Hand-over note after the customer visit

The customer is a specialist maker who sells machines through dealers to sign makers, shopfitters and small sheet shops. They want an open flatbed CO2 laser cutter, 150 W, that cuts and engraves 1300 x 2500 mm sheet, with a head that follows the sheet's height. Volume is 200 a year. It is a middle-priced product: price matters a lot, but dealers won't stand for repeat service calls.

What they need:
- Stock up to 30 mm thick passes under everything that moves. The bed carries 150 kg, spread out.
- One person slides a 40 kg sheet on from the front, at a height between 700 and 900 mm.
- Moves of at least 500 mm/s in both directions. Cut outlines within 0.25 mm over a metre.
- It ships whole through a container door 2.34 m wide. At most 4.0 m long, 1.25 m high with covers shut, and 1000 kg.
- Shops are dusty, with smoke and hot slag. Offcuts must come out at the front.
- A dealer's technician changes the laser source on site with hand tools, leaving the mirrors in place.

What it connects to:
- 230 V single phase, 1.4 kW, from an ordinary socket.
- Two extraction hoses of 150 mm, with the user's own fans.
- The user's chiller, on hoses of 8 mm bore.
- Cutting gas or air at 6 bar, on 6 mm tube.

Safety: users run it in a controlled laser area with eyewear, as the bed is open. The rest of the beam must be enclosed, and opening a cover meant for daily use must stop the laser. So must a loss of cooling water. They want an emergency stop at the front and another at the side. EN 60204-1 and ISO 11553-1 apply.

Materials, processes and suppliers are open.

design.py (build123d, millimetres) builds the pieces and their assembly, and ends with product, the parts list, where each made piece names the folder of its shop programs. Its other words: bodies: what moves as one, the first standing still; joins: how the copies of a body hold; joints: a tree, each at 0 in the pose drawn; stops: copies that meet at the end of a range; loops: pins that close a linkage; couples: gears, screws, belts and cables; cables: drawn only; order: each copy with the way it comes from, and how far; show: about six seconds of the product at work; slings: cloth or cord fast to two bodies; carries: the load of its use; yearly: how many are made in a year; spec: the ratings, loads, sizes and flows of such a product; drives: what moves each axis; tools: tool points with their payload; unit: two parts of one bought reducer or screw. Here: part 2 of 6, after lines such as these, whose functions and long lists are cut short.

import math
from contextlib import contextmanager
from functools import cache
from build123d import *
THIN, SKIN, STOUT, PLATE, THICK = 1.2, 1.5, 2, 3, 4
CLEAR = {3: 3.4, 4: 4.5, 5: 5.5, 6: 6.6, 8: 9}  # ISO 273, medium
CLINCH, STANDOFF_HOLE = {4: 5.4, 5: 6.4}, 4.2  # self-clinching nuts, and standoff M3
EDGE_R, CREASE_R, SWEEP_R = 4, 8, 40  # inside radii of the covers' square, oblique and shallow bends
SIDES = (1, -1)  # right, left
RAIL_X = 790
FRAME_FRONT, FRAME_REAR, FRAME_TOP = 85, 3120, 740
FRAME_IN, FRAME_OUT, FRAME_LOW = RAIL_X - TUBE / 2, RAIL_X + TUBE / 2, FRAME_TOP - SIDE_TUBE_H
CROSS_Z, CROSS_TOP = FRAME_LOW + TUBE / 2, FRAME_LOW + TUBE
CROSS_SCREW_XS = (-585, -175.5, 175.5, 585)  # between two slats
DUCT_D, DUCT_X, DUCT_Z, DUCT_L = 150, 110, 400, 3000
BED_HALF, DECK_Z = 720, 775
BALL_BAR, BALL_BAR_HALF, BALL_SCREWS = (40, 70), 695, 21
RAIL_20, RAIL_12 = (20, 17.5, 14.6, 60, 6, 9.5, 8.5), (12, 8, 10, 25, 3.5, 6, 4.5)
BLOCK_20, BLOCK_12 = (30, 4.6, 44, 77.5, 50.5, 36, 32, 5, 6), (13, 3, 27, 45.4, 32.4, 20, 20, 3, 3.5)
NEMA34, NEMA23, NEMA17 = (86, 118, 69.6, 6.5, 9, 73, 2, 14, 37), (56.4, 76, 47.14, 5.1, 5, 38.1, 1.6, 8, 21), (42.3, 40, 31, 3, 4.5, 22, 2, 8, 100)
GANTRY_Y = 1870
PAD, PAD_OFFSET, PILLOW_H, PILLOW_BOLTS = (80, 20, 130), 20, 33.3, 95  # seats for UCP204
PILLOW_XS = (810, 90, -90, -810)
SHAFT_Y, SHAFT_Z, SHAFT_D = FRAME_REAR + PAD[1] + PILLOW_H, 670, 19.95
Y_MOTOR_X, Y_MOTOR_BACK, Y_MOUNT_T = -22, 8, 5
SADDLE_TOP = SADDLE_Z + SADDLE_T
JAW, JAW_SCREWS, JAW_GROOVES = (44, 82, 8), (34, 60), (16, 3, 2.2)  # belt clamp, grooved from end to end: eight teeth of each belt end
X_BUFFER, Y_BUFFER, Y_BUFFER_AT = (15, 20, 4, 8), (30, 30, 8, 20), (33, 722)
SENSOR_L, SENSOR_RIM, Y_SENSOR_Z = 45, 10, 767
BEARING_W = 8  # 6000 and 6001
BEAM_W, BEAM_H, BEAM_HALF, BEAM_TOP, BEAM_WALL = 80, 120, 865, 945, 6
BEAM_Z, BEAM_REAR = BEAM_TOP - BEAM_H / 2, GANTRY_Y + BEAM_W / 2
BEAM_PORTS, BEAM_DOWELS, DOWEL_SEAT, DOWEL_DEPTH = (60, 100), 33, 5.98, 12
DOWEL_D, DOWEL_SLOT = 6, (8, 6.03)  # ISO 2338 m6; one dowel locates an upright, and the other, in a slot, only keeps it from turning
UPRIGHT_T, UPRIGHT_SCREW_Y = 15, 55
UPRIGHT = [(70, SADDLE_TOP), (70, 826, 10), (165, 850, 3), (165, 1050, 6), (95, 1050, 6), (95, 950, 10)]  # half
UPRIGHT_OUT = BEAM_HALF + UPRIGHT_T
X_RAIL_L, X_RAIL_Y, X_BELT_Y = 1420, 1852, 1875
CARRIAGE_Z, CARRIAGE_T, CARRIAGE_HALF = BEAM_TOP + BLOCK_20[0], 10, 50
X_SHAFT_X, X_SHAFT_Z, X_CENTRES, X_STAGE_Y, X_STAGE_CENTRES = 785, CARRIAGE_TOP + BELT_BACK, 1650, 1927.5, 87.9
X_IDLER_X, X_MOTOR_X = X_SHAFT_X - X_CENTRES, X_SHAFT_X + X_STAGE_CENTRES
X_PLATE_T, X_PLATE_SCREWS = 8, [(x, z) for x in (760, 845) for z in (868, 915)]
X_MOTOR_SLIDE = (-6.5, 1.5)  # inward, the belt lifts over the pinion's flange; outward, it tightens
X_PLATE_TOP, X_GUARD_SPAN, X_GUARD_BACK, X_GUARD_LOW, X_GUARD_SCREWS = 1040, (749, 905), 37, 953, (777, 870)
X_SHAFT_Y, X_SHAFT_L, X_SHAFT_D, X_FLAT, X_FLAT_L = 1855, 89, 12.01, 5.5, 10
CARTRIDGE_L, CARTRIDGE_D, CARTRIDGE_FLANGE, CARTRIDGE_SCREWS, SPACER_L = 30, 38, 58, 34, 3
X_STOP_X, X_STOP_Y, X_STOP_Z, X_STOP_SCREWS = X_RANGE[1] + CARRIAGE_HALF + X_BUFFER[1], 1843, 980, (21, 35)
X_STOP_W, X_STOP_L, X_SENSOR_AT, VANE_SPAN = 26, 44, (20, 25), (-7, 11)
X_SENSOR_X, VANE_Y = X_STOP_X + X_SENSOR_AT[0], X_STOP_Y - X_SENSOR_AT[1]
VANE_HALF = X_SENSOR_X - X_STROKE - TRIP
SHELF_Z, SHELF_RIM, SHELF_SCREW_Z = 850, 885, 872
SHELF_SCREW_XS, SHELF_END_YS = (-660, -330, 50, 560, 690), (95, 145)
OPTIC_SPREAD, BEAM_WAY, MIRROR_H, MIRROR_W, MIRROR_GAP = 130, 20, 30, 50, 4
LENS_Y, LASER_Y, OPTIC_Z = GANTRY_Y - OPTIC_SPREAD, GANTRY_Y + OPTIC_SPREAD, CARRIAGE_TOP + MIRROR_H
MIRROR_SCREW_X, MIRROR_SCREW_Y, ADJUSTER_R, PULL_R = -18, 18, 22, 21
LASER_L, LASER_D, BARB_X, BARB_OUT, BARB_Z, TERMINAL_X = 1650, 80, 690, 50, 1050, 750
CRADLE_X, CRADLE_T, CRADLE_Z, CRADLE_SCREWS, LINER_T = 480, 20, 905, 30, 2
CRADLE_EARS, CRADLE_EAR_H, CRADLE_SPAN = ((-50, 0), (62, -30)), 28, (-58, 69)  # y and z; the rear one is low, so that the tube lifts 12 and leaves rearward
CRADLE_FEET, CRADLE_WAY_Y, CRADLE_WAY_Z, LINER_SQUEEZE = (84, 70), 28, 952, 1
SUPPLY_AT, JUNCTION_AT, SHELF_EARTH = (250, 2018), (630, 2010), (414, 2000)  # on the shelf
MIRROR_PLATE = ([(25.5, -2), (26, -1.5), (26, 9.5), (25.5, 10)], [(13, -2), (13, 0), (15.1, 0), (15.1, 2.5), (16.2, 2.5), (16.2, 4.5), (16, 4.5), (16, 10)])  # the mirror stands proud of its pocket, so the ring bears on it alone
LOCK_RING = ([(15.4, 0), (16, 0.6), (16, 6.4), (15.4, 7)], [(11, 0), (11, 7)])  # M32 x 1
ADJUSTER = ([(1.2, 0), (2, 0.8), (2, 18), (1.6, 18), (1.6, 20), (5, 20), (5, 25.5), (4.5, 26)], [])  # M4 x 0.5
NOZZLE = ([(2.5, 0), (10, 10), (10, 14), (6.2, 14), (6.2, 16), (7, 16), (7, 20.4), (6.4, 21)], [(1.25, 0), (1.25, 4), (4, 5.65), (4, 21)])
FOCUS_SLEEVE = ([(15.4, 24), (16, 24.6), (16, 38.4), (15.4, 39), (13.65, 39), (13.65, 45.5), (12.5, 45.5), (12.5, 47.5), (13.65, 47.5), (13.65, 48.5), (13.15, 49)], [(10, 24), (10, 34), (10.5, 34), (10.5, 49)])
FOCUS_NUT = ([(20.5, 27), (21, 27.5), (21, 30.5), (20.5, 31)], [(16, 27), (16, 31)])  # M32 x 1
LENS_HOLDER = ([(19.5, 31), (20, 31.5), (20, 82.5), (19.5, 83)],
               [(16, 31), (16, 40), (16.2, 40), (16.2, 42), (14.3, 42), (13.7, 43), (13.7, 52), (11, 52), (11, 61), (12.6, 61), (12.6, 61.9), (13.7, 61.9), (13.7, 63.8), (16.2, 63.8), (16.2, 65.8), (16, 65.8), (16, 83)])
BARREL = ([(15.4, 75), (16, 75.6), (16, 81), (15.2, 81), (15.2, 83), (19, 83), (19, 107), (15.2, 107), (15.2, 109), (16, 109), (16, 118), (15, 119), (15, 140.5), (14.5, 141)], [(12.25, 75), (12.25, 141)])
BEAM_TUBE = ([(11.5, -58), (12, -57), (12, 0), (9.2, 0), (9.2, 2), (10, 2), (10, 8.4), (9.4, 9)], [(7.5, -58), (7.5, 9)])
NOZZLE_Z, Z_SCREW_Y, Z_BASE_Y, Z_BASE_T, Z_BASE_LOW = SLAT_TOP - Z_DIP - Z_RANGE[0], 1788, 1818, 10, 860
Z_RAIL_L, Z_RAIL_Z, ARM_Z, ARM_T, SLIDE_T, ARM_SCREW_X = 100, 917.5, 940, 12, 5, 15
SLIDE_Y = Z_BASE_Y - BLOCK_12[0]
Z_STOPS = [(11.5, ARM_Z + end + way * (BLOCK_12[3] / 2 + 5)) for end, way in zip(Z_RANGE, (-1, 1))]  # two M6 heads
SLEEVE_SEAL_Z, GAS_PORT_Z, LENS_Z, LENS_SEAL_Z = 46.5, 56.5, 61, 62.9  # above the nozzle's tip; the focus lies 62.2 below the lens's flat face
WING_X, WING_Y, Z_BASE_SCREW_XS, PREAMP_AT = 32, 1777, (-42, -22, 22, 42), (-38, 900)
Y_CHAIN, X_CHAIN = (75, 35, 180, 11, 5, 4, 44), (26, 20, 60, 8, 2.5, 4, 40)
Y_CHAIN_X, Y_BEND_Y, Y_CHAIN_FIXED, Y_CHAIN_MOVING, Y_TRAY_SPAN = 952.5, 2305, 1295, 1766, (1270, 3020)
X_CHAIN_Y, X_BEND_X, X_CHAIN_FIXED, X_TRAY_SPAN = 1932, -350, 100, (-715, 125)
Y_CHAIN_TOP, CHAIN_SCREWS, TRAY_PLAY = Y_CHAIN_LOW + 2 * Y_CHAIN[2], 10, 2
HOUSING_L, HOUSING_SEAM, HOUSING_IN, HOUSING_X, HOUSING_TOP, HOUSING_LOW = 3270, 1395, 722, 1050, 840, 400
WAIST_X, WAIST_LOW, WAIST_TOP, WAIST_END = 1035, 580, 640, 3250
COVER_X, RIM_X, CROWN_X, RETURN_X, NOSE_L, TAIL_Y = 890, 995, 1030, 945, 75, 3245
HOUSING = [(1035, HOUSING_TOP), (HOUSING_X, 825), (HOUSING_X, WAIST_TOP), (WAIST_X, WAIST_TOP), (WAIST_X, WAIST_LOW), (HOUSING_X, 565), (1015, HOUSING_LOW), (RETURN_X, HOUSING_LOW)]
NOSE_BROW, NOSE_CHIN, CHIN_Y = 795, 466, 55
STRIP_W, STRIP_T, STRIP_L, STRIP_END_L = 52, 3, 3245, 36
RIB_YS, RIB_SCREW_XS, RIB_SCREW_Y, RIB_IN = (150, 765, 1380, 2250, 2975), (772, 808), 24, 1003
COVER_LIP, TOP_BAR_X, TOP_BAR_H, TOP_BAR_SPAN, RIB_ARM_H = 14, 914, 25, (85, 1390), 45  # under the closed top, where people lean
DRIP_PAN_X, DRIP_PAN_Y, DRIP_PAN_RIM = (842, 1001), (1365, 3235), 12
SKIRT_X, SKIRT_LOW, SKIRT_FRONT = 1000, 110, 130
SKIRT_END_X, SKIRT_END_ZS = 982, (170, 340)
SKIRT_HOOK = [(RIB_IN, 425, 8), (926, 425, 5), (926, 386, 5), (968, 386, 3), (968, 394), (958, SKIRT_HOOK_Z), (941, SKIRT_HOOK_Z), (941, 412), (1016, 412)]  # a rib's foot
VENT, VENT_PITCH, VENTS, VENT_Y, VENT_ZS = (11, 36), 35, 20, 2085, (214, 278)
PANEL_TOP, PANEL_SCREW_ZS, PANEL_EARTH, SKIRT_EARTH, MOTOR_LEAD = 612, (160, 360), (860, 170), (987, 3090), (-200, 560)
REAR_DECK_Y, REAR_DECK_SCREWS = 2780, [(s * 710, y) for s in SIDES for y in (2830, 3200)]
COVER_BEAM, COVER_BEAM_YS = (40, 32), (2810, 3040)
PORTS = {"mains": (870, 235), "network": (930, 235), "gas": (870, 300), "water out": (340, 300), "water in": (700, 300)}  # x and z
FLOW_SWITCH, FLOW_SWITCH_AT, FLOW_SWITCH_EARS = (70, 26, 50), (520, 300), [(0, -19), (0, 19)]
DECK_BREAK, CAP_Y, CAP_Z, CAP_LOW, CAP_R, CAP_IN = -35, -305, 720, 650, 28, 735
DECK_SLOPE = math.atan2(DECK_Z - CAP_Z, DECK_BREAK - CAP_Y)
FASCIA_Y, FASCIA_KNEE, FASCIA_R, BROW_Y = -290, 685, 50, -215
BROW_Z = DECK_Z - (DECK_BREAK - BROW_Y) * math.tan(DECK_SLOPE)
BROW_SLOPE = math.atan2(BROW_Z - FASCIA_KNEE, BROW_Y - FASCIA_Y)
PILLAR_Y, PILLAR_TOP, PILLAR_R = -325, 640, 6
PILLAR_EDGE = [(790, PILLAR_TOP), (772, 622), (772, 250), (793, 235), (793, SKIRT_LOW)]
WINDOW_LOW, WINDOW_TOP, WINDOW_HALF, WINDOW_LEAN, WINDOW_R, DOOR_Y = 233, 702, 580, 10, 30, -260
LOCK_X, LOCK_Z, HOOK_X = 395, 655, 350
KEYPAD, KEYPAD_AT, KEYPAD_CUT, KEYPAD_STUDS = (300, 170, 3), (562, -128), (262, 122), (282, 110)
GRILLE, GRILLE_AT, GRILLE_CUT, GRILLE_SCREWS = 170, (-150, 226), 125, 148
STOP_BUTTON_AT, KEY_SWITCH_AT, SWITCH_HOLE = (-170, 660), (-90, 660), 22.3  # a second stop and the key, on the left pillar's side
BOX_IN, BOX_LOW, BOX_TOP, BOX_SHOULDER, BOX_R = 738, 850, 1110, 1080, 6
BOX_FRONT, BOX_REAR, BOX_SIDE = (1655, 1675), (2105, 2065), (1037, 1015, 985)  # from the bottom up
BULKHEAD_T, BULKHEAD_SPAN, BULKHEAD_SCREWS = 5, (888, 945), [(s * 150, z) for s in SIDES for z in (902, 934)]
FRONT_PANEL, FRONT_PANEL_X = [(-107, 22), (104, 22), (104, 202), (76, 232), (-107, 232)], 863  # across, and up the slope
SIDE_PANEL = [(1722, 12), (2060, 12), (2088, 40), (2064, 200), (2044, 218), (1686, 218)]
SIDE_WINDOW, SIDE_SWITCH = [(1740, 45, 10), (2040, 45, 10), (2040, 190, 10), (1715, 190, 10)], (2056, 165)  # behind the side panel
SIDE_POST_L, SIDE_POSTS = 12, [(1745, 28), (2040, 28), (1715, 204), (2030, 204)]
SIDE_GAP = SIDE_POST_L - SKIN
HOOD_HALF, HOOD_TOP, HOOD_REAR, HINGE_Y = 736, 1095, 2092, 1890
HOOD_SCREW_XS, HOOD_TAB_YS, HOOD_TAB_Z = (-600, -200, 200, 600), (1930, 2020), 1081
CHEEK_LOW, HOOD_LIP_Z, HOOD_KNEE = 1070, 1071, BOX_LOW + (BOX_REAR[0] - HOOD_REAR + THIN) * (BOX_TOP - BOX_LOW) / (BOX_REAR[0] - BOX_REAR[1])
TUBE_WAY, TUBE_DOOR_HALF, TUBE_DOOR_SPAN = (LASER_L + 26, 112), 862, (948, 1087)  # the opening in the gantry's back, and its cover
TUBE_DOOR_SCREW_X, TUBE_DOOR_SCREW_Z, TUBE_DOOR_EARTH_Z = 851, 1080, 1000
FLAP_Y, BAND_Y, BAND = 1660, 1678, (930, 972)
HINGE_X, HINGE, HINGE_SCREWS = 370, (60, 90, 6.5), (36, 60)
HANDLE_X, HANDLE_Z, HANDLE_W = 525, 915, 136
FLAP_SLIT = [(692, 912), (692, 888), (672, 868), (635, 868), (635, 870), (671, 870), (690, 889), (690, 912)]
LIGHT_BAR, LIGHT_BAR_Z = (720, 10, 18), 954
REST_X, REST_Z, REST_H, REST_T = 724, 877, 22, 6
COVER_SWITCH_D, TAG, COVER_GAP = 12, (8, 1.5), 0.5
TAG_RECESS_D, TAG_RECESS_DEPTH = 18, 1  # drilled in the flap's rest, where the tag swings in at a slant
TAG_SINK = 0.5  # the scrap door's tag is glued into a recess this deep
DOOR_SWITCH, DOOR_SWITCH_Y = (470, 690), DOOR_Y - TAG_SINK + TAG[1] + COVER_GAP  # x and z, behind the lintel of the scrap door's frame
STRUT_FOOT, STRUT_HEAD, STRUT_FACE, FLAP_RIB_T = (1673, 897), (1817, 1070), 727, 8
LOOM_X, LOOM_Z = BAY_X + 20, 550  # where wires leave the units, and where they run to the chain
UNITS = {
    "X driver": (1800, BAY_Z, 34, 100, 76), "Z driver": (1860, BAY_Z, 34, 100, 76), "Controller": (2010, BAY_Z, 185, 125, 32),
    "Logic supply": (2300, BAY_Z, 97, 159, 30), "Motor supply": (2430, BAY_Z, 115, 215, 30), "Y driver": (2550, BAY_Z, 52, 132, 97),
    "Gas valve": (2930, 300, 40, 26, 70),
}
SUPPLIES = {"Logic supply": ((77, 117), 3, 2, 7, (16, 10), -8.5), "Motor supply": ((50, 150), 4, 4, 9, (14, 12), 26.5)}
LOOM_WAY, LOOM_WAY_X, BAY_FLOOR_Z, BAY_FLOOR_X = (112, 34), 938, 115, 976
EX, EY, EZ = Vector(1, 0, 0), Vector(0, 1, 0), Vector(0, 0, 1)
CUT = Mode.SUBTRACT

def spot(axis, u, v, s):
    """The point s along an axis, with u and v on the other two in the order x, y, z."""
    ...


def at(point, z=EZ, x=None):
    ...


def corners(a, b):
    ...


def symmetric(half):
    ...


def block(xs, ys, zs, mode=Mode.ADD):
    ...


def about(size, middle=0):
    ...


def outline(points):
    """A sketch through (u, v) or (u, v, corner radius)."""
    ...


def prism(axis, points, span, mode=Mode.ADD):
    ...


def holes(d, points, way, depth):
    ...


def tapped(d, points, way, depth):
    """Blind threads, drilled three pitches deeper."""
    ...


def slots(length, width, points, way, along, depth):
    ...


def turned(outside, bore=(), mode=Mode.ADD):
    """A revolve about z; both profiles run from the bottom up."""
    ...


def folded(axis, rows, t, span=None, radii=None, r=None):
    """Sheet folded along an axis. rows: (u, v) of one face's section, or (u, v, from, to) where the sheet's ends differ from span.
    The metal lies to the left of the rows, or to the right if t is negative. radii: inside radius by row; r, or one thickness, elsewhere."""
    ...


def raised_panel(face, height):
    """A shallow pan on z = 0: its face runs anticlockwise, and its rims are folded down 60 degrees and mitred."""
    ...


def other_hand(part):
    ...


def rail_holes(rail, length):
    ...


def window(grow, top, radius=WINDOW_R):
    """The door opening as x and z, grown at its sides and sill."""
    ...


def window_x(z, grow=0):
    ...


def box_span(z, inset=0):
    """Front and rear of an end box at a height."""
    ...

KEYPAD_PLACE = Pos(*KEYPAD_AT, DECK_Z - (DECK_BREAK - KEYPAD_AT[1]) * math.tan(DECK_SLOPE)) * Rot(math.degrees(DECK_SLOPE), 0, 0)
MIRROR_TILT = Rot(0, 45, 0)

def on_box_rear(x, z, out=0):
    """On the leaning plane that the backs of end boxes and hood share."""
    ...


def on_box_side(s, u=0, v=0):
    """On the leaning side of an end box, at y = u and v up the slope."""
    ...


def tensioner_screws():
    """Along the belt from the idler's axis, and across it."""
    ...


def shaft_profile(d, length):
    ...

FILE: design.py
def make_upright():
    """Its inner face lies on x = 0."""
    ports = [(UPRIGHT_T, y, BEAM_Z + z) for y, z in corners(*BEAM_PORTS)]
    with BuildPart() as upright:
        prism("x", symmetric(UPRIGHT), (0, UPRIGHT_T))
        holes(CLEAR[8], ports, -EX, UPRIGHT_T)
        holes(15, ports, -EX, 8.5)
        holes(DOWEL_D, [(0, BEAM_DOWELS, BEAM_Z)], EX, UPRIGHT_T)
        slots(*DOWEL_SLOT, [(0, -BEAM_DOWELS, BEAM_Z)], EX, EY, UPRIGHT_T)
        holes(BEAM_WAY, [(0, s * OPTIC_SPREAD, OPTIC_Z) for s in SIDES], EX, UPRIGHT_T)
        holes(CLEAR[4], [(0, y, OPTIC_Z + z) for y, z in corners(2 * (OPTIC_SPREAD + MIRROR_SCREW_X), 2 * MIRROR_SCREW_Y)], EX, UPRIGHT_T)
        holes(CLEAR[5], [(0, *p) for p in BULKHEAD_SCREWS], EX, UPRIGHT_T)
        holes(5, [(0, s * y, SHELF_SCREW_Z) for s in SIDES for y in SHELF_END_YS], EX, UPRIGHT_T)
        tapped(8, [(UPRIGHT_T / 2, s * UPRIGHT_SCREW_Y, SADDLE_TOP) for s in SIDES], EZ, 18)
    return upright.part


def make_x_drive_plate():
    middle, slide = X_MOTOR_X + sum(X_MOTOR_SLIDE) / 2, X_MOTOR_SLIDE[1] - X_MOTOR_SLIDE[0]
    with BuildPart() as plate:
        prism("y", [(745, 856, 4), (860, 856, 4), (860, 960, 10), (910, 960, 4), (910, X_PLATE_TOP, 4), (745, X_PLATE_TOP, 4)], (0, X_PLATE_T))
        tapped(4, [(x, X_PLATE_T / 2, X_PLATE_TOP) for x in X_GUARD_SCREWS], -EZ, 8.5)
        holes(CLEAR[6], [(x, 0, z) for x, z in X_PLATE_SCREWS], EY, X_PLATE_T)
        holes(CARTRIDGE_D, [(X_SHAFT_X, 0, X_SHAFT_Z)], EY, X_PLATE_T)
        holes(4, [(X_SHAFT_X + u, 0, X_SHAFT_Z + v) for u, v in corners(CARTRIDGE_SCREWS, CARTRIDGE_SCREWS)], EY, X_PLATE_T)
        slots(NEMA23[5] + 0.2 + slide, NEMA23[5] + 0.2, [(middle, 0, X_SHAFT_Z)], EY, EX, X_PLATE_T)
        slots(CLEAR[4] + slide, CLEAR[4], [(middle + u, 0, X_SHAFT_Z + v) for u, v in corners(NEMA23[2], NEMA23[2])], EY, EX, X_PLATE_T)
    return plate.part


def make_x_belt_guard():
    (left, right), front = X_GUARD_SPAN, X_PLATE_T + 1
    with BuildPart() as guard:
        add(folded("x", [(-2, X_PLATE_TOP), (X_GUARD_BACK, X_PLATE_TOP), (X_GUARD_BACK, X_GUARD_LOW)], THIN, (left + 2 * THIN, right - 2 * THIN)))
        add(folded("z", [(left, front), (left, X_GUARD_BACK), (right, X_GUARD_BACK), (right, front)], THIN, (X_GUARD_LOW, X_PLATE_TOP - 2 * THIN)))
        holes(CLEAR[4], [(x, X_PLATE_T / 2, X_PLATE_TOP) for x in X_GUARD_SCREWS], EZ, THIN)
    return guard.part


def make_x_idler_plate():
    with BuildPart() as plate:
        prism("y", [(-860, 856, 4), (-738, 856, 4), (-738, 1034, 4), (-860, 1034, 4)], (0, X_PLATE_T))
        holes(CLEAR[6], [(-x, 0, z) for x, z in X_PLATE_SCREWS], EY, X_PLATE_T)
        holes(6, [(X_IDLER_X + u, 0, X_SHAFT_Z + v) for u, v in tensioner_screws()], EY, X_PLATE_T)
    return plate.part


def cartridge_profile():
    r, flange = CARTRIDGE_D / 2 - 0.02, CARTRIDGE_FLANGE / 2
    outside = [(r - 0.5, 0), (r, 0.5), (r, X_PLATE_T), (flange, X_PLATE_T), (flange, X_PLATE_T + 6), (19, X_PLATE_T + 6), (19, CARTRIDGE_L - 0.5), (18.5, CARTRIDGE_L)]
    seat = [(14.5, 0), (14.005, 0.5), (14.005, BEARING_W), (12, BEARING_W)]  # bearing 6001, H7
    return outside, seat + [(r, CARTRIDGE_L - z) for r, z in seat[::-1]]


def make_bearing_cartridge():
    with BuildPart() as cartridge:
        turned(*cartridge_profile())
        holes(CLEAR[4], [(*p, X_PLATE_T) for p in corners(CARTRIDGE_SCREWS, CARTRIDGE_SCREWS)], EZ, 6)
    return cartridge.part


def make_x_shaft():
    with BuildPart() as shaft:
        turned(shaft_profile(X_SHAFT_D, X_SHAFT_L))
        for span in ((0, X_FLAT_L), (X_SHAFT_L - X_FLAT_L, X_SHAFT_L)):
            block((X_FLAT, X_SHAFT_D), about(X_SHAFT_D), span, CUT)
    return shaft.part


def make_x_stop():
    """Its foot overhangs the beam and holds a limit switch upright; with a hole on each side, it fits both ends."""
    z, (along, across) = X_STOP_Z - BEAM_TOP, X_SENSOR_AT
    foot, root = about(2 * (across + SENSOR_RIM)), along - SENSOR_RIM
    with BuildPart() as stop:
        add(folded("y", [(0, z + 10), (0, 0), (root, 0), (root, 0, *foot), (X_STOP_L, 0, *foot)], THICK, about(X_STOP_W)))
        holes(CLEAR[5], [(d, 0, 0) for d in X_STOP_SCREWS], EZ, THICK)
        holes(X_BUFFER[2], [(0, 0, z)], EX, THICK)
        holes(8, [(along, s * across, 0) for s in SIDES], EZ, THICK)  # M8 x 1
    return stop.part


def make_tube_shelf():
    rear, half = HOOD_REAR - THIN, BEAM_HALF - 2 * PLATE
    front = about(2 * BED_HALF)
    with BuildPart() as shelf:
        add(folded("x", [(BEAM_REAR, SHELF_RIM, *front), (BEAM_REAR, SHELF_Z, *front), (1945, SHELF_Z, *front), (1945, SHELF_Z), (rear, SHELF_Z), (rear, SHELF_RIM)], PLATE, about(2 * half)))
        add(folded("y", [(-BEAM_HALF, SHELF_RIM), (-BEAM_HALF, SHELF_Z), (BEAM_HALF, SHELF_Z), (BEAM_HALF, SHELF_RIM)], PLATE, (1945, rear - 2 * PLATE)))
        holes(CLEAR[5], [(x, BEAM_REAR, SHELF_SCREW_Z) for x in SHELF_SCREW_XS], EY, PLATE)
        holes(CLEAR[5], [(-BEAM_HALF, GANTRY_Y + y, SHELF_SCREW_Z) for y in SHELF_END_YS], EX, 2 * BEAM_HALF)
        holes(CLINCH[5], [(x, rear, SHELF_SCREW_Z) for x in HOOD_SCREW_XS], -EY, PLATE)
        holes(CLINCH[5], [(*p, SHELF_Z) for s in SIDES for p in cradle_screws(s)], EZ, PLATE)
        holes(CLINCH[4], [(*p, SHELF_Z) for p in (*shelf_unit_screws(), SHELF_EARTH)], EZ, PLATE)
        holes(CLEAR[4], [(X_CHAIN_FIXED + s * CHAIN_SCREWS, X_CHAIN_Y, SHELF_Z) for s in SIDES], EZ, PLATE)
    return shelf.part


def cradle_screws(s):
    return [(s * CRADLE_X + u, LASER_Y + v) for u, v in corners(*CRADLE_FEET)]


def shelf_unit_screws():
    return [(SUPPLY_AT[0] + u, SUPPLY_AT[1] + v) for u, v in corners(296, 70)] + [(JUNCTION_AT[0], JUNCTION_AT[1] + s * 38) for s in SIDES]


def make_x_chain_tray():
    half = X_CHAIN[0] / 2 + TRAY_PLAY + STOUT
    with BuildPart() as tray:
        add(folded("x", [(-half, 14), (-half, 0), (half, 0), (half, 14)], STOUT, X_TRAY_SPAN))
        holes(CLEAR[4], [(X_CHAIN_FIXED + s * CHAIN_SCREWS, 0, 0) for s in SIDES], EZ, STOUT)
    return tray.part


def make_y_chain_tray():
    half = Y_CHAIN[0] / 2 + TRAY_PLAY + STOUT
    with BuildPart() as tray:
        add(folded("y", [(-half, 45), (-half, 0), (half, 0), (half, 45)], STOUT, Y_TRAY_SPAN))
        holes(CLEAR[4], [(0, Y_CHAIN_FIXED + s * CHAIN_SCREWS, 0) for s in SIDES], EZ, STOUT)
    return tray.part


def make_drip_pan():
    """The roof of the electrical bay, under the chain and its open slot; it drains at its ends, which lie beyond the bay."""
    inner, outer = DRIP_PAN_X
    with BuildPart() as pan:
        add(folded("y", [(inner, DRIP_PAN_RIM), (inner, 0), (outer, 0), (outer, DRIP_PAN_RIM)], THIN, DRIP_PAN_Y, r=2.5))
    return pan.part


def make_chain_bracket():
    with BuildPart() as bracket:
        add(folded("y", [(UPRIGHT_OUT, 1042), (UPRIGHT_OUT, Y_CHAIN_TOP), (Y_CHAIN_X + Y_CHAIN[0] / 2, Y_CHAIN_TOP)], THICK, about(Y_CHAIN[6], Y_CHAIN_MOVING)))
        holes(4, [(UPRIGHT_OUT, LENS_Y - MIRROR_SCREW_X, OPTIC_Z + s * MIRROR_SCREW_Y) for s in SIDES], EX, THICK)
        holes(CLEAR[4], [(Y_CHAIN_X, Y_CHAIN_MOVING + s * CHAIN_SCREWS, Y_CHAIN_TOP) for s in SIDES], EZ, THICK)
    return bracket.part


# ---------------------------------------------------------------- beam path and head

def make_cradle_base():
    h = CRADLE_Z - SHELF_Z - PLATE
    with BuildPart() as base:
        add(folded("y", [(-52, 0), (-28, 0), (-28, h - STOUT), (28, h - STOUT), (28, 0), (52, 0)], STOUT, about(100)))
        slots(11, CLEAR[5], [(*p, 0) for p in corners(*CRADLE_FEET)], EZ, EY, STOUT)
        holes(CLEAR[5], [(0, s * CRADLE_SCREWS, h) for s in SIDES], -EZ, STOUT)
    return base.part


def make_tube_cradle():
    low, lip, (front, rear) = CRADLE_Z - OPTIC_Z, CRADLE_EARS[1][1], CRADLE_SPAN
    with BuildPart() as cradle:
        prism("x", [(45, low), (47, -66, 10), (rear, -50), (rear, lip), (0, lip), (0, 0), (front, 0), (front, -22), (-50, -30, 10), (-45, low)], about(CRADLE_T))
        holes(LASER_D + 2 * LINER_T, [(-CRADLE_T / 2, 0, 0)], EX, CRADLE_T)
        tapped(5, [(0, s * CRADLE_SCREWS, low) for s in SIDES], EZ, 16)
        tapped(5, [(0, *ear) for ear in CRADLE_EARS], -EZ, 14)
        holes(14, [(-CRADLE_T / 2, s * CRADLE_WAY_Y, CRADLE_WAY_Z - OPTIC_Z) for s in SIDES], EX, CRADLE_T)  # for the return hose and the switch leads
    return cradle.part


def make_cradle_cap():
    lip, (front, rear) = CRADLE_EARS[1][1], CRADLE_SPAN
    with BuildPart() as cap:
        prism("x", [(front, 0), (LASER_D / 2 + LINER_T, 0), (LASER_D / 2 + LINER_T, lip), (rear, lip), (rear, lip + CRADLE_EAR_H, 2), (51, lip + CRADLE_EAR_H, 6.5), (51, 25, 10),
                    (24, 52, 10), (-24, 52, 10), (-42, CRADLE_EAR_H, 9), (front, CRADLE_EAR_H, 3)], about(CRADLE_T))
        holes(LASER_D + 2 * LINER_T, [(-CRADLE_T / 2, 0, 0)], EX, CRADLE_T)
        holes(CLEAR[5], [(0, *ear) for ear in CRADLE_EARS], EZ, CRADLE_EAR_H)
    return cap.part


def make_mirror_block():
    tip = -20 - MIRROR_GAP * math.sqrt(2)
    with BuildPart() as mount:
        prism("y", [(-MIRROR_H, -MIRROR_H), (20, -MIRROR_H), (20, tip), (tip, 20), (-MIRROR_H, 20)], about(MIRROR_W))
        holes(BEAM_WAY, [(-MIRROR_H, 0, 0)], EX, 40)
        holes(BEAM_WAY, [(0, 0, -MIRROR_H)], EZ, 40)
        tapped(4, [(MIRROR_SCREW_X, s * MIRROR_SCREW_Y, -MIRROR_H) for s in SIDES], EZ, 8)
        tapped(3, [(MIRROR_TILT * Pos(0, s * PULL_R, -MIRROR_GAP)).position for s in SIDES], (-1, 0, -1), 8)
    return mount.part


def adjuster_places():
    return [Rot(0, 0, angle) * Pos(ADJUSTER_R, 0, 0) for angle in (0, 120, 240)]


def make_mirror_plate():
    with BuildPart() as plate:
        turned(*MIRROR_PLATE)
        holes(4, [(place * Pos(0, 0, -2)).position for place in adjuster_places()], EZ, 12)
        holes(CLEAR[3], [(0, s * PULL_R, -2) for s in SIDES], EZ, 12)
    return plate.part


def make_lock_ring():
    with BuildPart() as ring:
        turned(*LOCK_RING)
        holes(2, [(s * 13.2, 0, 7) for s in SIDES], -EZ, 4)  # for a pin spanner; blind, so that the other face backs the lens seal all round
    return ring.part


def make_round(profile):
    with BuildPart() as piece:
        turned(*profile)
    return piece.part


def make_adjuster():
    return make_round(ADJUSTER)


def make_nozzle():
    return make_round(NOZZLE)


def make_lens_barrel():
    return make_round(BARREL)


def make_beam_tube():
    return make_round(BEAM_TUBE)


def make_focus_sleeve():
    return make_round(FOCUS_SLEEVE)


def make_focus_nut():
    with BuildPart() as nut:
        turned(*FOCUS_NUT)
        with Locations(*[(s * 18.5, 0) for s in SIDES]):  # for a pin spanner
            Hole(2 / 2)
    return nut.part


def make_lens_holder():
    with BuildPart() as holder:
        turned(*LENS_HOLDER)
        holes(5, [(20, 0, GAS_PORT_Z)], -EX, 10)
    return holder.part


def carriage_screws():
    return [(u, X_RAIL_Y + v) for u, v in corners(BLOCK_20[5], BLOCK_20[6])]


def make_carriage_plate():
    with BuildPart() as plate:
        prism("z", symmetric([(32, 1712, 4), (CARRIAGE_HALF, 1765, 10), (CARRIAGE_HALF, 1900, 4), (20, 1900, 9), (20, 1945, 4)]), (0, CARRIAGE_T))
        holes(CLEAR[5], [(*p, 0) for p in carriage_screws()], EZ, CARRIAGE_T)
        holes(9.5, [(*p, CARRIAGE_T) for p in carriage_screws()], -EZ, 5.4)
        holes(5, [(v, X_BELT_Y + u, 0) for u, v in corners(*JAW_SCREWS)], EZ, CARRIAGE_T)
        holes(20, [(0, LENS_Y, 0)], EZ, CARRIAGE_T)  # M20 x 1
        holes(8, [(WING_X, WING_Y, 0)], EZ, CARRIAGE_T)  # M8 x 1
        holes(NEMA17[5] + 0.5, [(0, Z_SCREW_Y, 0)], EZ, CARRIAGE_T)
        holes(CLEAR[3], [(u, Z_SCREW_Y + v, 0) for u, v in corners(NEMA17[2], NEMA17[2])], EZ, CARRIAGE_T)
        holes(CLEAR[5], [(x, Z_BASE_Y + Z_BASE_T / 2, 0) for x in Z_BASE_SCREW_XS], EZ, CARRIAGE_T)
        for s in SIDES:
            holes(CLEAR[4], [(MIRROR_SCREW_X, LENS_Y + s * MIRROR_SCREW_Y, 0), (s * CHAIN_SCREWS, X_CHAIN_Y, 0)], EZ, CARRIAGE_T)
    return plate.part


def make_x_vane():
    """It lies across the carriage, and its ends pass over the limit switches."""
    with BuildPart() as vane:
        prism("z", symmetric([(VANE_HALF, y, 3) for y in VANE_SPAN]), (0, STOUT))
        holes(CLEAR[5], [(x, Z_BASE_Y + Z_BASE_T / 2 - VANE_Y, 0) for x in Z_BASE_SCREW_XS], EZ, STOUT)
    return vane.part


def make_z_base():
    with BuildPart() as base:
        prism("y", symmetric([(CARRIAGE_HALF, Z_BASE_LOW, 6), (CARRIAGE_HALF, CARRIAGE_Z)]), (0, Z_BASE_T))
        holes(3, [(0, 0, Z_RAIL_Z + z) for z in rail_holes(RAIL_12, Z_RAIL_L)] + [(PREAMP_AT[0], 0, PREAMP_AT[1] + s * 26) for s in SIDES], EY, Z_BASE_T)
        holes(6, [(x, 0, z) for x, z in Z_STOPS], EY, Z_BASE_T)
        tapped(5, [(x, Z_BASE_T / 2, CARRIAGE_Z) for x in Z_BASE_SCREW_XS], -EZ, 15)
    return base.part


def make_slide_plate():
    with BuildPart() as plate:
        block(about(44), about(32), (0, SLIDE_T))
        fillet(plate.edges().filter_by(Axis.Z), 3)
        holes(CLEAR[3], [(*p, 0) for p in corners(BLOCK_12[6], BLOCK_12[5])], EZ, SLIDE_T)
        with Locations(*[(s * ARM_SCREW_X, 0, SLIDE_T) for s in SIDES]):
            CounterSinkHole(CLEAR[4] / 2, 4.5, counter_sink_angle=90)
    return plate.part


def make_lens_arm():
    back, wing, screw = SLIDE_Y - SLIDE_T - LENS_Y, WING_Y - LENS_Y, Z_SCREW_Y - LENS_Y
    with BuildPart() as arm:
        prism("z", symmetric([(22, -22, 18), (22, 12, 10), (40, wing - 8, 4), (40, wing + 8, 4), (22, wing + 12, 8), (22, back)]), about(ARM_T))
        holes(32, [(0, 0, -ARM_T / 2)], EZ, ARM_T)  # M32 x 1
        holes(8, [(-WING_X, wing, -ARM_T / 2)], EZ, ARM_T)  # M8 x 1
        holes(10.4, [(0, screw, -ARM_T / 2)], EZ, ARM_T)
        holes(3, [(s * 8, screw, -ARM_T / 2) for s in SIDES], EZ, ARM_T)
        tapped(4, [(s * ARM_SCREW_X, back, 0) for s in SIDES], -EY, 9)
    return arm.part


# ---------------------------------------------------------------- side housings
# Each is two lengths, butt-welded and ground flush, as the brake is 3000 long

CHIN_X = HOUSING[6][0] + (HOUSING_X - HOUSING[6][0]) * (NOSE_CHIN - HOUSING_LOW) / (HOUSING[5][1] - HOUSING_LOW)


@cache
def make_right_front_housing():
    crown, shoulder, *middle, heel, toe = HOUSING
    fronts = [((COVER_X, HOUSING_TOP - COVER_LIP), NOSE_L), ((COVER_X, HOUSING_TOP), NOSE_L), ((CROWN_X, HOUSING_TOP), NOSE_L), ((CROWN_X, HOUSING_TOP), 48), (crown, 48), (shoulder, 32.5), ((HOUSING_X, NOSE_BROW - 2), SKIN),
              *[(p, SKIN) for p in middle], ((CHIN_X, NOSE_CHIN), 2.4), (heel, CHIN_Y + 2), (toe, CHIN_Y + 2)]
    with BuildPart() as housing:
        add(folded("y", [(*p, y, HOUSING_SEAM) for p, y in fronts], -SKIN, radii={1: SKIN, 7: EDGE_R, 8: EDGE_R}, r=CREASE_R))
    return housing.part


@cache
def make_right_rear_housing():
    wall, waist = HOUSING_L - SKIN, WAIST_END - SKIN
    crown, shoulder, hip, *rest = HOUSING
    ends = [((RIM_X, HOUSING_TOP), TAIL_Y), ((CROWN_X, HOUSING_TOP), TAIL_Y), ((CROWN_X, HOUSING_TOP), wall - EDGE_R), (crown, wall - EDGE_R), (shoulder, wall), ((HOUSING_X, WAIST_TOP + 7), wall),
            ((HOUSING_X, WAIST_TOP + 7), waist), (hip, waist), *zip(rest, (waist, waist - 1, wall - 6.5, TAIL_Y - 2, TAIL_Y - 2))]
    with BuildPart() as housing:
        add(folded("y", [(*p, HOUSING_SEAM, y) for p, y in ends], -SKIN, radii={7: EDGE_R, 8: EDGE_R}, r=CREASE_R))
    return housing.part


@cache
def make_right_nose():
    inner, rise, low = SKIRT_X + 2, HOUSING_TOP - NOSE_BROW, DECK_Z + 2
    rows = [(CHIN_Y, HOUSING_LOW, inner, HOUSING[6][0]), (0, NOSE_CHIN, inner, CHIN_X), *[(0, z, inner, x) for x, z in HOUSING[5:1:-1]], (0, low, inner, HOUSING_X), (0, low), (0, NOSE_BROW),
            (HOUSING[1][1] - NOSE_BROW, HOUSING[1][1]), (rise, HOUSING_TOP, HOUSING_IN, CROWN_X), (NOSE_L, HOUSING_TOP, HOUSING_IN, CROWN_X)]
    with BuildPart() as nose:
        add(folded("x", rows, -SKIN, (HOUSING_IN, HOUSING_X)))
    return nose.part


def make_nose_cheek():
    with BuildPart() as cheek:
        prism("x", [(SKIN, DECK_Z + 2), (NOSE_L, DECK_Z + 2), (NOSE_L, HOUSING_TOP - SKIN), (45.7, HOUSING_TOP - SKIN, 2), (SKIN, NOSE_BROW - 0.7, 2)], about(SKIN))
    return cheek.part


@cache
def make_right_tail():
    steps = [(TAIL_Y, HOUSING_TOP, CROWN_X), (HOUSING_L, HOUSING_TOP, CROWN_X), (HOUSING_L, HOUSING[1][1], HOUSING_X), (HOUSING_L, WAIST_TOP, HOUSING_X), (WAIST_END, WAIST_TOP, WAIST_X),
             (WAIST_END, WAIST_LOW, WAIST_X), (HOUSING_L, HOUSING[5][1], HOUSING_X), (TAIL_Y, HOUSING_LOW, HOUSING[6][0])]
    with BuildPart() as tail:
        add(folded("x", [(y, z, HOUSING_IN, x) for y, z, x in steps], -SKIN, r=EDGE_R))
    return tail.part


def make_tail_cheek():
    with BuildPart() as cheek:
        prism("x", [(TAIL_Y, DECK_Z + 2), (HOUSING_L - SKIN, DECK_Z + 2), (HOUSING_L - SKIN, HOUSING_TOP - SKIN, EDGE_R), (TAIL_Y, HOUSING_TOP - SKIN)], about(SKIN))
    return cheek.part


@cache
def make_right_tail_floor():
    front = FRAME_REAR + 3
    with BuildPart() as floor:
        add(folded("y", [(HOUSING_IN, 488, front, TAIL_Y + 11.8), (HOUSING_IN, HOUSING_LOW), (RETURN_X, HOUSING_LOW)], SKIN, (front, TAIL_Y - SKIN)))
    return floor.part


@cache
def make_right_rib():
    """Its foot reaches round the housing's lower edge as a hook, into which the skirt's top flange slides."""
    wall, waist, top, inner = HOUSING_X - SKIN, WAIST_X - SKIN, HOUSING_TOP - SKIN, RIB_IN
    with BuildPart() as rib:
        add(folded("x", [(0, WAIST_LOW), (0, FRAME_LOW), (40, FRAME_LOW)], -THICK, (FRAME_IN + 5, inner - 5)))
        prism("y", [(850, WAIST_LOW), (874, 520, 10), (inner, 520, 10), *SKIRT_HOOK, (1045.2, 550), (waist, 572), (waist, 648), (wall, 655), (wall, 818), (1028, top), (inner, top), (inner, 606), (850, 606)], (0, THICK))
        slots(*LOOM_WAY, [(LOOM_WAY_X, 0, LOOM_Z)], EY, EX, THICK)
        holes(CLEAR[6], [(x, RIB_SCREW_Y, FRAME_LOW) for x in RIB_SCREW_XS], -EZ, THICK)
    return rib.part


def make_rib_arm():
    with BuildPart() as arm:
        prism("y", [(TOP_BAR_X, 0), (TOP_BAR_X, -TOP_BAR_H), (RIB_IN, -RIB_ARM_H), (RIB_IN, 0)], about(THICK))
    return arm.part


def make_top_bar():
    with BuildPart() as bar:
        block(about(THICK), TOP_BAR_SPAN, (-TOP_BAR_H, 0))
    return bar.part


def make_left_front_housing():
    return other_hand(make_right_front_housing())


def make_left_rear_housing():
    return other_hand(make_right_rear_housing())


def make_left_nose():
    return other_hand(make_right_nose())


def make_left_tail():
    return other_hand(make_right_tail())


def make_left_tail_floor():
    return other_hand(make_right_tail_floor())


def make_left_rib():
    return other_hand(make_right_rib())


def make_waist_strip(length=STRIP_L):
    with BuildPart() as strip:
        block(about(STRIP_T), (0, length), about(STRIP_W))
    return strip.part


def make_waist_end():
    return make_waist_strip(STRIP_END_L)


# ---------------------------------------------------------------- skirts and rear

@cache
def plain_skirt():
    flange = SKIRT_X - 30
    with BuildPart() as skirt:
        add(folded("y", [(RETURN_X, HOUSING_LOW), (SKIRT_X, HOUSING_LOW), (SKIRT_X, SKIRT_LOW), (SKIRT_X - 20, SKIRT_LOW)], -SKIN, (SKIRT_FRONT + 2 * SKIN, FRAME_REAR - 2 * SKIN), r=EDGE_R))
        add(folded("z", [(flange, SKIRT_FRONT), (SKIRT_X, SKIRT_FRONT), (SKIRT_X, FRAME_REAR), (flange, FRAME_REAR)], SKIN, (SKIRT_LOW + EDGE_R + SKIN, HOUSING_LOW - EDGE_R - SKIN)))
        slots(VENT[1], VENT[0], [(SKIRT_X, VENT_Y + (k - (VENTS - 1) / 2) * VENT_PITCH, z) for k in range(VENTS) for z in VENT_ZS], -EX, EZ, SKIN)
        holes(CLINCH[5], [(SKIRT_END_X, y, z) for y in (SKIRT_FRONT, FRAME_REAR - SKIN) for z in SKIRT_END_ZS], EY, SKIN)
    return skirt.part


def make_right_skirt():
    plain = plain_skirt()
    with BuildPart() as skirt:
        add(plain)
        holes(CLEAR[4], [(*SKIRT_EARTH, SKIRT_LOW)], EZ, SKIN)
    return skirt.part


def make_left_skirt():
    return other_hand(plain_skirt())


def rear_panel_screws():
    return [(s * x, z) for s in SIDES for x, zs in ((RAIL_X, PANEL_SCREW_ZS), (SKIRT_END_X, SKIRT_END_ZS)) for z in zs]


def flow_switch_screws():
    return [(FLOW_SWITCH_AT[0] + u, FLOW_SWITCH_AT[1] + v) for u, v in FLOW_SWITCH_EARS]

def make_rear_panel():
    """Its middle rises to the rear member, and shuts the Y motor's belt off from below."""
    inlet_x, inlet_z = PORTS["mains"]
    low = HOUSING_LOW - 1
    with BuildPart() as panel:
        add(folded("x", [(0, PANEL_TOP, *about(2 * BED_HALF)), (0, low, *about(2 * BED_HALF)), (0, low), (0, SKIRT_LOW), (14, SKIRT_LOW)], SKIN, about(2 * SKIRT_X), r=EDGE_R))
        holes(DUCT_D + 3, [(s * DUCT_X, 0, DUCT_Z) for s in SIDES], EY, SKIN)
        holes(CLEAR[5], [(x, 0, z) for x, z in rear_panel_screws()], EY, SKIN)
        holes(16.3, [(x, 0, z) for name, (x, z) in PORTS.items() if name != "mains"], EY, SKIN)
        block(about(27.5, inlet_x), (0, SKIN), about(32, inlet_z), CUT)  # IEC 60320 C14 with fuse
        holes(CLEAR[3], [(inlet_x + s * 20, 0, inlet_z) for s in SIDES], EY, SKIN)
        holes(CLEAR[4], [spot("y", *p, 0) for p in (PANEL_EARTH, *flow_switch_screws())], EY, SKIN)
        holes(16.3, [spot("y", *MOTOR_LEAD, 0)], EY, SKIN)
        block((-72, Y_MOTOR_X + Y_MOUNT_T + 2), (0, SKIN), (494, PANEL_TOP), CUT)  # round the motor mount
        for s in SIDES:
            block(about(PAD[0] + 4, s * (PILLOW_XS[1] + PAD_OFFSET)), (0, SKIN), about(PAD[2] + 4, SHAFT_Z), CUT)
    return panel.part


def make_rear_cover():
    top, back = DECK_Z + SKIN, HOUSING_L - 2
    lip = about(2 * BALL_BAR_HALF)
    with BuildPart() as cover:
        add(folded("x", [(REAR_DECK_Y, 745, *lip), (REAR_DECK_Y, top, *lip), (REAR_DECK_Y + 8, top, *lip), (REAR_DECK_Y + 8, top), (back, top), (back, 565), (back - 11, 490), (FRAME_REAR + 3, 490)], -SKIN, about(2 * BED_HALF), {5: SWEEP_R}, EDGE_R))
        holes(CLEAR[4], [(*p, DECK_Z) for p in REAR_DECK_SCREWS], EZ, SKIN)
    return cover.part


def make_cover_beam():
    width, depth = COVER_BEAM
    with BuildPart() as beam:
        add(folded("x", [(-width / 2, 0), (-width / 2, -depth), (width / 2, -depth), (width / 2, 0)], SKIN, about(2 * BALL_BAR_HALF)))
    return beam.part


# ---------------------------------------------------------------- front cabinet

def on_deck(y, under=0):
    return y, DECK_Z - (DECK_BREAK - y) * math.tan(DECK_SLOPE) - under / math.cos(DECK_SLOPE)


def make_deck():
    inner = about(2 * BED_HALF)
    with BuildPart() as deck:
        add(folded("x", [(FRAME_FRONT, 640, *inner), (FRAME_FRONT, DECK_Z, *inner), (10, DECK_Z, *inner), (10, DECK_Z), (DECK_BREAK, DECK_Z), (BROW_Y, BROW_Z)], STOUT, about(2 * SKIRT_X), {4: SWEEP_R}, EDGE_R))
        for span in ((CAP_IN, SKIRT_X), (-SKIRT_X, -CAP_IN)):  # the caps roll down over the pillars
            add(folded("x", [(BROW_Y, BROW_Z), (CAP_Y, CAP_Z), (CAP_Y, CAP_LOW)], STOUT, span, {1: CAP_R}))
        holes(CLEAR[6], [(x, FRAME_FRONT, CROSS_Z) for x in CROSS_SCREW_XS], -EY, STOUT)
        with Locations(KEYPAD_PLACE):
            Box(*KEYPAD_CUT, 10, mode=CUT)
            with GridLocations(*KEYPAD_STUDS, 2, 2):
                Cylinder(CLEAR[4] / 2, 10, mode=CUT)
    return deck.part


def make_fascia():
    slope = Vector(math.cos(BROW_SLOPE), math.sin(BROW_SLOPE))
    normal = Vector(-slope.Y, slope.X)
    top = Vector(BROW_Y, BROW_Z) - slope * SKIN * math.tan(BROW_SLOPE - DECK_SLOPE)
    lintel = Vector(FASCIA_Y, FASCIA_KNEE) + slope * 34
    wide = about(2 * 800)
    with BuildPart() as opening:
        prism("y", window(0, DECK_Z), (PILLAR_Y, BROW_Y))
        prism("x", [(PILLAR_Y, 200), (FASCIA_Y + 40, 200), tuple(lintel - normal * 10)[:2], tuple(lintel + normal * 40)[:2]], wide, Mode.INTERSECT)
    with BuildPart() as fascia:
        rows = [(FASCIA_Y + 25, SKIRT_LOW, *wide), (FASCIA_Y, SKIRT_LOW, *wide), (FASCIA_Y, CAP_LOW - 1, *wide), (FASCIA_Y, CAP_LOW - 1), (FASCIA_Y, FASCIA_KNEE), (top.X, top.Y)]
        add(folded("x", rows, -SKIN, about(2 * CAP_IN), {4: FASCIA_R}))
        add(opening.part, mode=CUT)
    return fascia.part


def cap_lining():
    """The underside of a cap, as y and z."""
    return [(*on_deck(CAP_Y + STOUT, STOUT), CAP_R), (CAP_Y + STOUT, CAP_LOW)]


def make_cap_cheek():
    with BuildPart() as cheek:
        prism("x", [(BROW_Y, CAP_LOW), on_deck(BROW_Y, STOUT), *cap_lining()], about(SKIN))
    return cheek.part


@cache
def make_right_pillar():
    y, z = GRILLE_AT
    under = DECK_Z - STOUT
    with BuildPart() as pillar:
        add(folded("z", [(900, PILLAR_Y), (SKIRT_X, PILLAR_Y), (SKIRT_X, 0)], SKIN, (SKIRT_LOW, PILLAR_TOP), {1: PILLAR_R}))
        prism("y", [(900, PILLAR_TOP), *PILLAR_EDGE, (900, SKIRT_LOW)], (PILLAR_Y, PILLAR_Y + SKIN))
        side = [(0, SKIRT_LOW), (SKIRT_FRONT - 10, SKIRT_LOW), (SKIRT_FRONT - 10, HOUSING_LOW - 1), (CHIN_Y, HOUSING_LOW - 1), (CHIN_Y, NOSE_CHIN), (10, NOSE_CHIN + 20), (10, under),
                (DECK_BREAK + STOUT * math.tan(DECK_SLOPE / 2), under, SWEEP_R), *cap_lining(), (CAP_Y + STOUT, PILLAR_TOP - 10)]
        prism("x", side, (SKIRT_X - SKIN, SKIRT_X))
        add(folded("z", [(SKIRT_X, 100), (SKIRT_X, SKIRT_FRONT), (SKIRT_X - 30, SKIRT_FRONT)], SKIN, (SKIRT_LOW, HOUSING_LOW - 1)))
        holes(CLEAR[5], [(SKIRT_END_X, SKIRT_FRONT, h) for h in SKIRT_END_ZS], -EY, SKIN)
        block((SKIRT_X - SKIN, SKIRT_X), about(GRILLE_CUT, y), about(GRILLE_CUT, z), CUT)
        holes(CLEAR[4], [(SKIRT_X, y + u, z + v) for u, v in corners(GRILLE_SCREWS, GRILLE_SCREWS)], -EX, SKIN)
    return pillar.part


def make_left_pillar():
    mirrored = other_hand(make_right_pillar())
    with BuildPart() as pillar:
        add(mirrored)
        holes(SWITCH_HOLE, [(-SKIRT_X, *p) for p in (STOP_BUTTON_AT, KEY_SWITCH_AT)], EX, SKIN)
    return pillar.part


def make_pillar_edge():
    with BuildPart() as edge:
        add(folded("y", [(SKIRT_X - PILLAR_R - SKIN, PILLAR_TOP), *PILLAR_EDGE], SKIN, about(FASCIA_Y - PILLAR_Y - SKIN)))
    return edge.part


def make_door_reveal():
    front, knee, top = FASCIA_Y + SKIN, 658, WINDOW_TOP - 4
    half = [(window_x(top), top, DOOR_Y - 6, DOOR_Y), (window_x(680), 680, front + 6, DOOR_Y), (window_x(knee), knee, front, DOOR_Y), (WINDOW_HALF, WINDOW_LOW, front, DOOR_Y)]
    with BuildPart() as reveal:
        add(folded("y", symmetric(half), SKIN, radii={3: WINDOW_R, 4: WINDOW_R}))
    return reveal.part


def make_door_frame():
    with BuildPart() as frame:
        prism("y", window(12, WINDOW_TOP + 2), (0, SKIN))
        prism("y", window(-17, LOCK_Z + 21), (0, SKIN), CUT)
        holes(COVER_SWITCH_D + 1, [spot("y", *DOOR_SWITCH, 0)], EY, SKIN)  # the door's tag swings in here
    return frame.part


def make_door():
    with BuildPart() as door:
        prism("y", window(-1, WINDOW_TOP - 2), (-STOUT, 0))
        holes(19.3, [(s * LOCK_X, 0, LOCK_Z) for s in SIDES], -EY, STOUT)
        holes(TAG[0] + 1, [spot("y", *DOOR_SWITCH, 0)], -EY, TAG_SINK)
    return door.part


def make_door_hook():  # wedges over the sill
    with BuildPart() as hook:
        add(folded("x", [(0, 30), (0, 0), (4, -15)], SKIN, about(60)))
    return hook.part


# ---------------------------------------------------------------- gantry covers

@cache
def end_box_wrap():
    low, shoulder, top = [box_span(z) for z in (BOX_LOW, BOX_SHOULDER, BOX_TOP)]
    levels = list(zip((low, shoulder, top), (BOX_LOW, BOX_SHOULDER, BOX_TOP), BOX_SIDE))
    rows = [(span[0], z, BOX_IN, x) for span, z, x in levels] + [(span[1], z, BOX_IN, x) for span, z, x in levels[::-1]]
    with BuildPart() as wrap:
        add(folded("x", rows, -SKIN, radii={2: BOX_R, 3: BOX_R}))
        with Locations(on_box_rear(0, OPTIC_Z)):
            Box(*TUBE_WAY, 4 * SKIN, mode=CUT)
        with Locations(on_box_rear(TUBE_DOOR_SCREW_X, OPTIC_Z)):
            Hole(CLINCH[4] / 2, 2 * SKIN)
    return wrap.part


def make_right_end_box():
    wrap = end_box_wrap()
    with BuildPart() as box:
        add(wrap)
        block(about(Y_CHAIN[0] + 12, Y_CHAIN_X), (2070, 2110), (BOX_LOW - 2, Y_CHAIN_TOP + 8), CUT)  # the chain leaves here
    return box.part


def make_left_end_box():
    return other_hand(end_box_wrap())


@cache
def make_right_box_side():
    rows = [(BOX_SIDE[0], BOX_LOW, *box_span(BOX_LOW, SKIN)), (BOX_SIDE[1], BOX_SHOULDER, *box_span(BOX_SHOULDER + 1, SKIN)),
            (BOX_SIDE[2] + 8, BOX_TOP - 8, *box_span(BOX_TOP - 8, SKIN)), (BOX_SIDE[2] + SKIN, BOX_TOP - SKIN, *box_span(BOX_TOP, BOX_R + SKIN))]
    with BuildPart() as side:
        add(folded("y", rows, SKIN))
        extrude(on_box_side(1) * outline(SIDE_WINDOW), amount=2 * SKIN, both=True, mode=CUT)
        with Locations(on_box_side(1, *SIDE_SWITCH)):
            Hole(COVER_SWITCH_D / 2 + 0.2, 2 * SKIN)
        with Locations(*[on_box_side(1, *p) for p in SIDE_POSTS]):
            Hole(STANDOFF_HOLE / 2, 2 * SKIN)
    return side.part


def make_left_box_side():
    return other_hand(make_right_box_side())


def make_box_cheek():
    """Closes the step between an end box and the hood."""
    (front, _), (_, rear), top, (under, _) = box_span(BOX_LOW, SKIN), box_span(CHEEK_LOW, SKIN), box_span(BOX_TOP - SKIN, SKIN), box_span(CHEEK_LOW, 22)
    with BuildPart() as cheek:
        prism("x", [(front, BOX_LOW), (top[0], BOX_TOP - SKIN, BOX_R), (top[1], BOX_TOP - SKIN, BOX_R), (rear, CHEEK_LOW), (under, CHEEK_LOW, 5), (front + 20, BOX_LOW)], about(STOUT))
        holes(CLINCH[5], [(-STOUT / 2, y, HOOD_TAB_Z) for y in HOOD_TAB_YS], EX, STOUT)
    return cheek.part


def make_bulkhead():
    low, high = [box_span(z, SKIN) for z in BULKHEAD_SPAN]
    with BuildPart() as bulkhead:
        prism("x", [(low[0], BULKHEAD_SPAN[0]), (low[1], BULKHEAD_SPAN[0]), (high[1], BULKHEAD_SPAN[1]), (high[0], BULKHEAD_SPAN[1])], about(BULKHEAD_T))
        holes(5, [(-BULKHEAD_T / 2, GANTRY_Y + y, z) for y, z in BULKHEAD_SCREWS], EX, BULKHEAD_T)
    return bulkhead.part


def make_flap_rest():
    with BuildPart() as rest:
        block(about(2 * (BOX_IN - REST_X)), (0, REST_T), about(REST_H))
        with Locations(at((0, TAG_RECESS_DEPTH, 0), -EY)):
            CounterSinkHole(COVER_SWITCH_D / 2, TAG_RECESS_D / 2, counter_sink_angle=118)  # M12 x 1, behind the tag's recess
    return rest.part


def make_door_switch_seat():
    return make_flap_rest()


def make_strut_pad():
    with BuildPart() as pad:
        block(about(16), about(16), (0, BOX_IN - STRUT_FACE))
        Hole(5 / 2)
    return pad.part


def make_flap_rib():
    (y, z), top = STRUT_HEAD, HOOD_TOP - THIN
    with BuildPart() as rib:
        prism("x", [(1702, top), (1702, top - 12, 3), (y - 16, top - 12, 5), (y - 8, z - 9, 8), (y + 8, z - 9, 8), (y + 16, top - 12, 5), (HINGE_Y - 6, top - 12, 3), (HINGE_Y - 6, top)], about(FLAP_RIB_T))
        holes(5, [(-FLAP_RIB_T / 2, y, z)], EX, FLAP_RIB_T)
    return rib.part


@cache
def make_right_front_panel():
    return raised_panel(FRONT_PANEL, 24)


def make_left_front_panel():
    return other_hand(make_right_front_panel())


@cache
def make_right_side_panel():
    pan = raised_panel(SIDE_PANEL, SIDE_GAP + THIN)
    with BuildPart() as panel:
        add(pan)
        holes(CLEAR[3], [(*p, SIDE_GAP) for p in SIDE_POSTS], EZ, THIN)  # it covers the raw beam, so it opens only with a tool
    return panel.part


def make_left_side_panel():
    return other_hand(make_right_side_panel())


def hinge_screws(way):
    return [(s * HINGE_X + u * HINGE_SCREWS[0] / 2, HINGE_Y + way * HINGE_SCREWS[1] / 2) for s in SIDES for u in SIDES]


def make_hood():
    half = BOX_IN - 2 * THIN
    with BuildPart() as hood:
        add(folded("x", [(HINGE_Y + 1, HOOD_LIP_Z), (HINGE_Y + 1, HOOD_TOP), *[(box_span(z)[1], z) for z in (HOOD_TOP, HOOD_LIP_Z)]], -THIN, about(2 * half), {1: 2.5, 2: CREASE_R}))
        add(folded("y", [(-BOX_IN, HOOD_TOP - 24), (-BOX_IN, HOOD_TOP), (BOX_IN, HOOD_TOP), (BOX_IN, HOOD_TOP - 24)], -THIN, (HOOD_TAB_YS[0] - 20, HOOD_TAB_YS[1] + 20)))
        holes(CLEAR[5], [(-BOX_IN, y, HOOD_TAB_Z) for y in HOOD_TAB_YS], EX, 2 * BOX_IN)
        holes(CLINCH[5], [(*p, HOOD_TOP) for p in hinge_screws(1)], -EZ, THIN)
        with Locations(*[on_box_rear(x, TUBE_DOOR_SCREW_Z) for x in HOOD_SCREW_XS]):
            Hole(CLINCH[4] / 2, 2 * THIN)
    return hood.part


def tube_door_screws():
    return [on_box_rear(*p, THIN) for p in (*[(x, TUBE_DOOR_SCREW_Z) for x in HOOD_SCREW_XS], *[(s * TUBE_DOOR_SCREW_X, OPTIC_Z) for s in SIDES])]


def tube_door_earth():
    return on_box_rear(SHELF_EARTH[0], TUBE_DOOR_EARTH_Z, THIN)


def make_tube_door():
    """The gantry's back, screwed on from outside. Its ends cover notches in the end boxes, so that the laser tube leaves whole."""
    (low, top), wide, wall = [(box_span(z)[1], z) for z in TUBE_DOOR_SPAN], about(2 * TUBE_DOOR_HALF), HOOD_REAR - THIN
    with BuildPart() as door:
        add(folded("x", [(*top, *wide), (*low, *wide), low, (wall, HOOD_KNEE), (wall, BOX_LOW)], THIN, about(2 * (BOX_IN - THIN)), r=SWEEP_R))
        holes(CLEAR[5], [(x, HOOD_REAR, SHELF_SCREW_Z) for x in HOOD_SCREW_XS], -EY, THIN)
        with Locations(*tube_door_screws(), tube_door_earth()):
            Hole(CLEAR[4] / 2, 2 * THIN)
    return door.part


def handle_screws():
    return [s * HANDLE_X + u * HANDLE_W / 2 for s in SIDES for u in SIDES]


def make_flap():
    rows = [(HINGE_Y - 1, HOOD_TOP - 25), (HINGE_Y - 1, HOOD_TOP), (1680, HOOD_TOP), (1666, BAND[1]), (BAND_Y, BAND[1]), (BAND_Y, BAND[0]), (FLAP_Y, BAND[0]), (FLAP_Y, BOX_LOW), (FLAP_Y + 14, BOX_LOW)]
    with BuildPart() as flap:
        add(folded("x", rows, THIN, about(2 * HOOD_HALF), {2: 20}, 2.5))
        holes(CLINCH[5], [(*p, HOOD_TOP) for p in hinge_screws(-1)], -EZ, THIN)
        holes(CLEAR[5], [(x, FLAP_Y, HANDLE_Z) for x in handle_screws()], EY, THIN)
        for s in SIDES:  # a hooked slit near each end
            prism("y", [(s * x, z) for x, z in FLAP_SLIT], (FLAP_Y, FLAP_Y + THIN), CUT)
    return flap.part


def make_flap_strip():
    with BuildPart() as strip:
        Box(*LIGHT_BAR)
    return strip.part


# ---------------------------------------------------------------- electrical bay

def unit_screws(name):
    """As y and z: a supply is screwed through the plate from behind, the others by two ears."""
    y, z, _, length, _ = UNITS[name]
    return [(y + u, z + v) for u, v in corners(*SUPPLIES[name][0])] if name in SUPPLIES else [(y, z + s * (length / 2 + 6)) for s in SIDES]
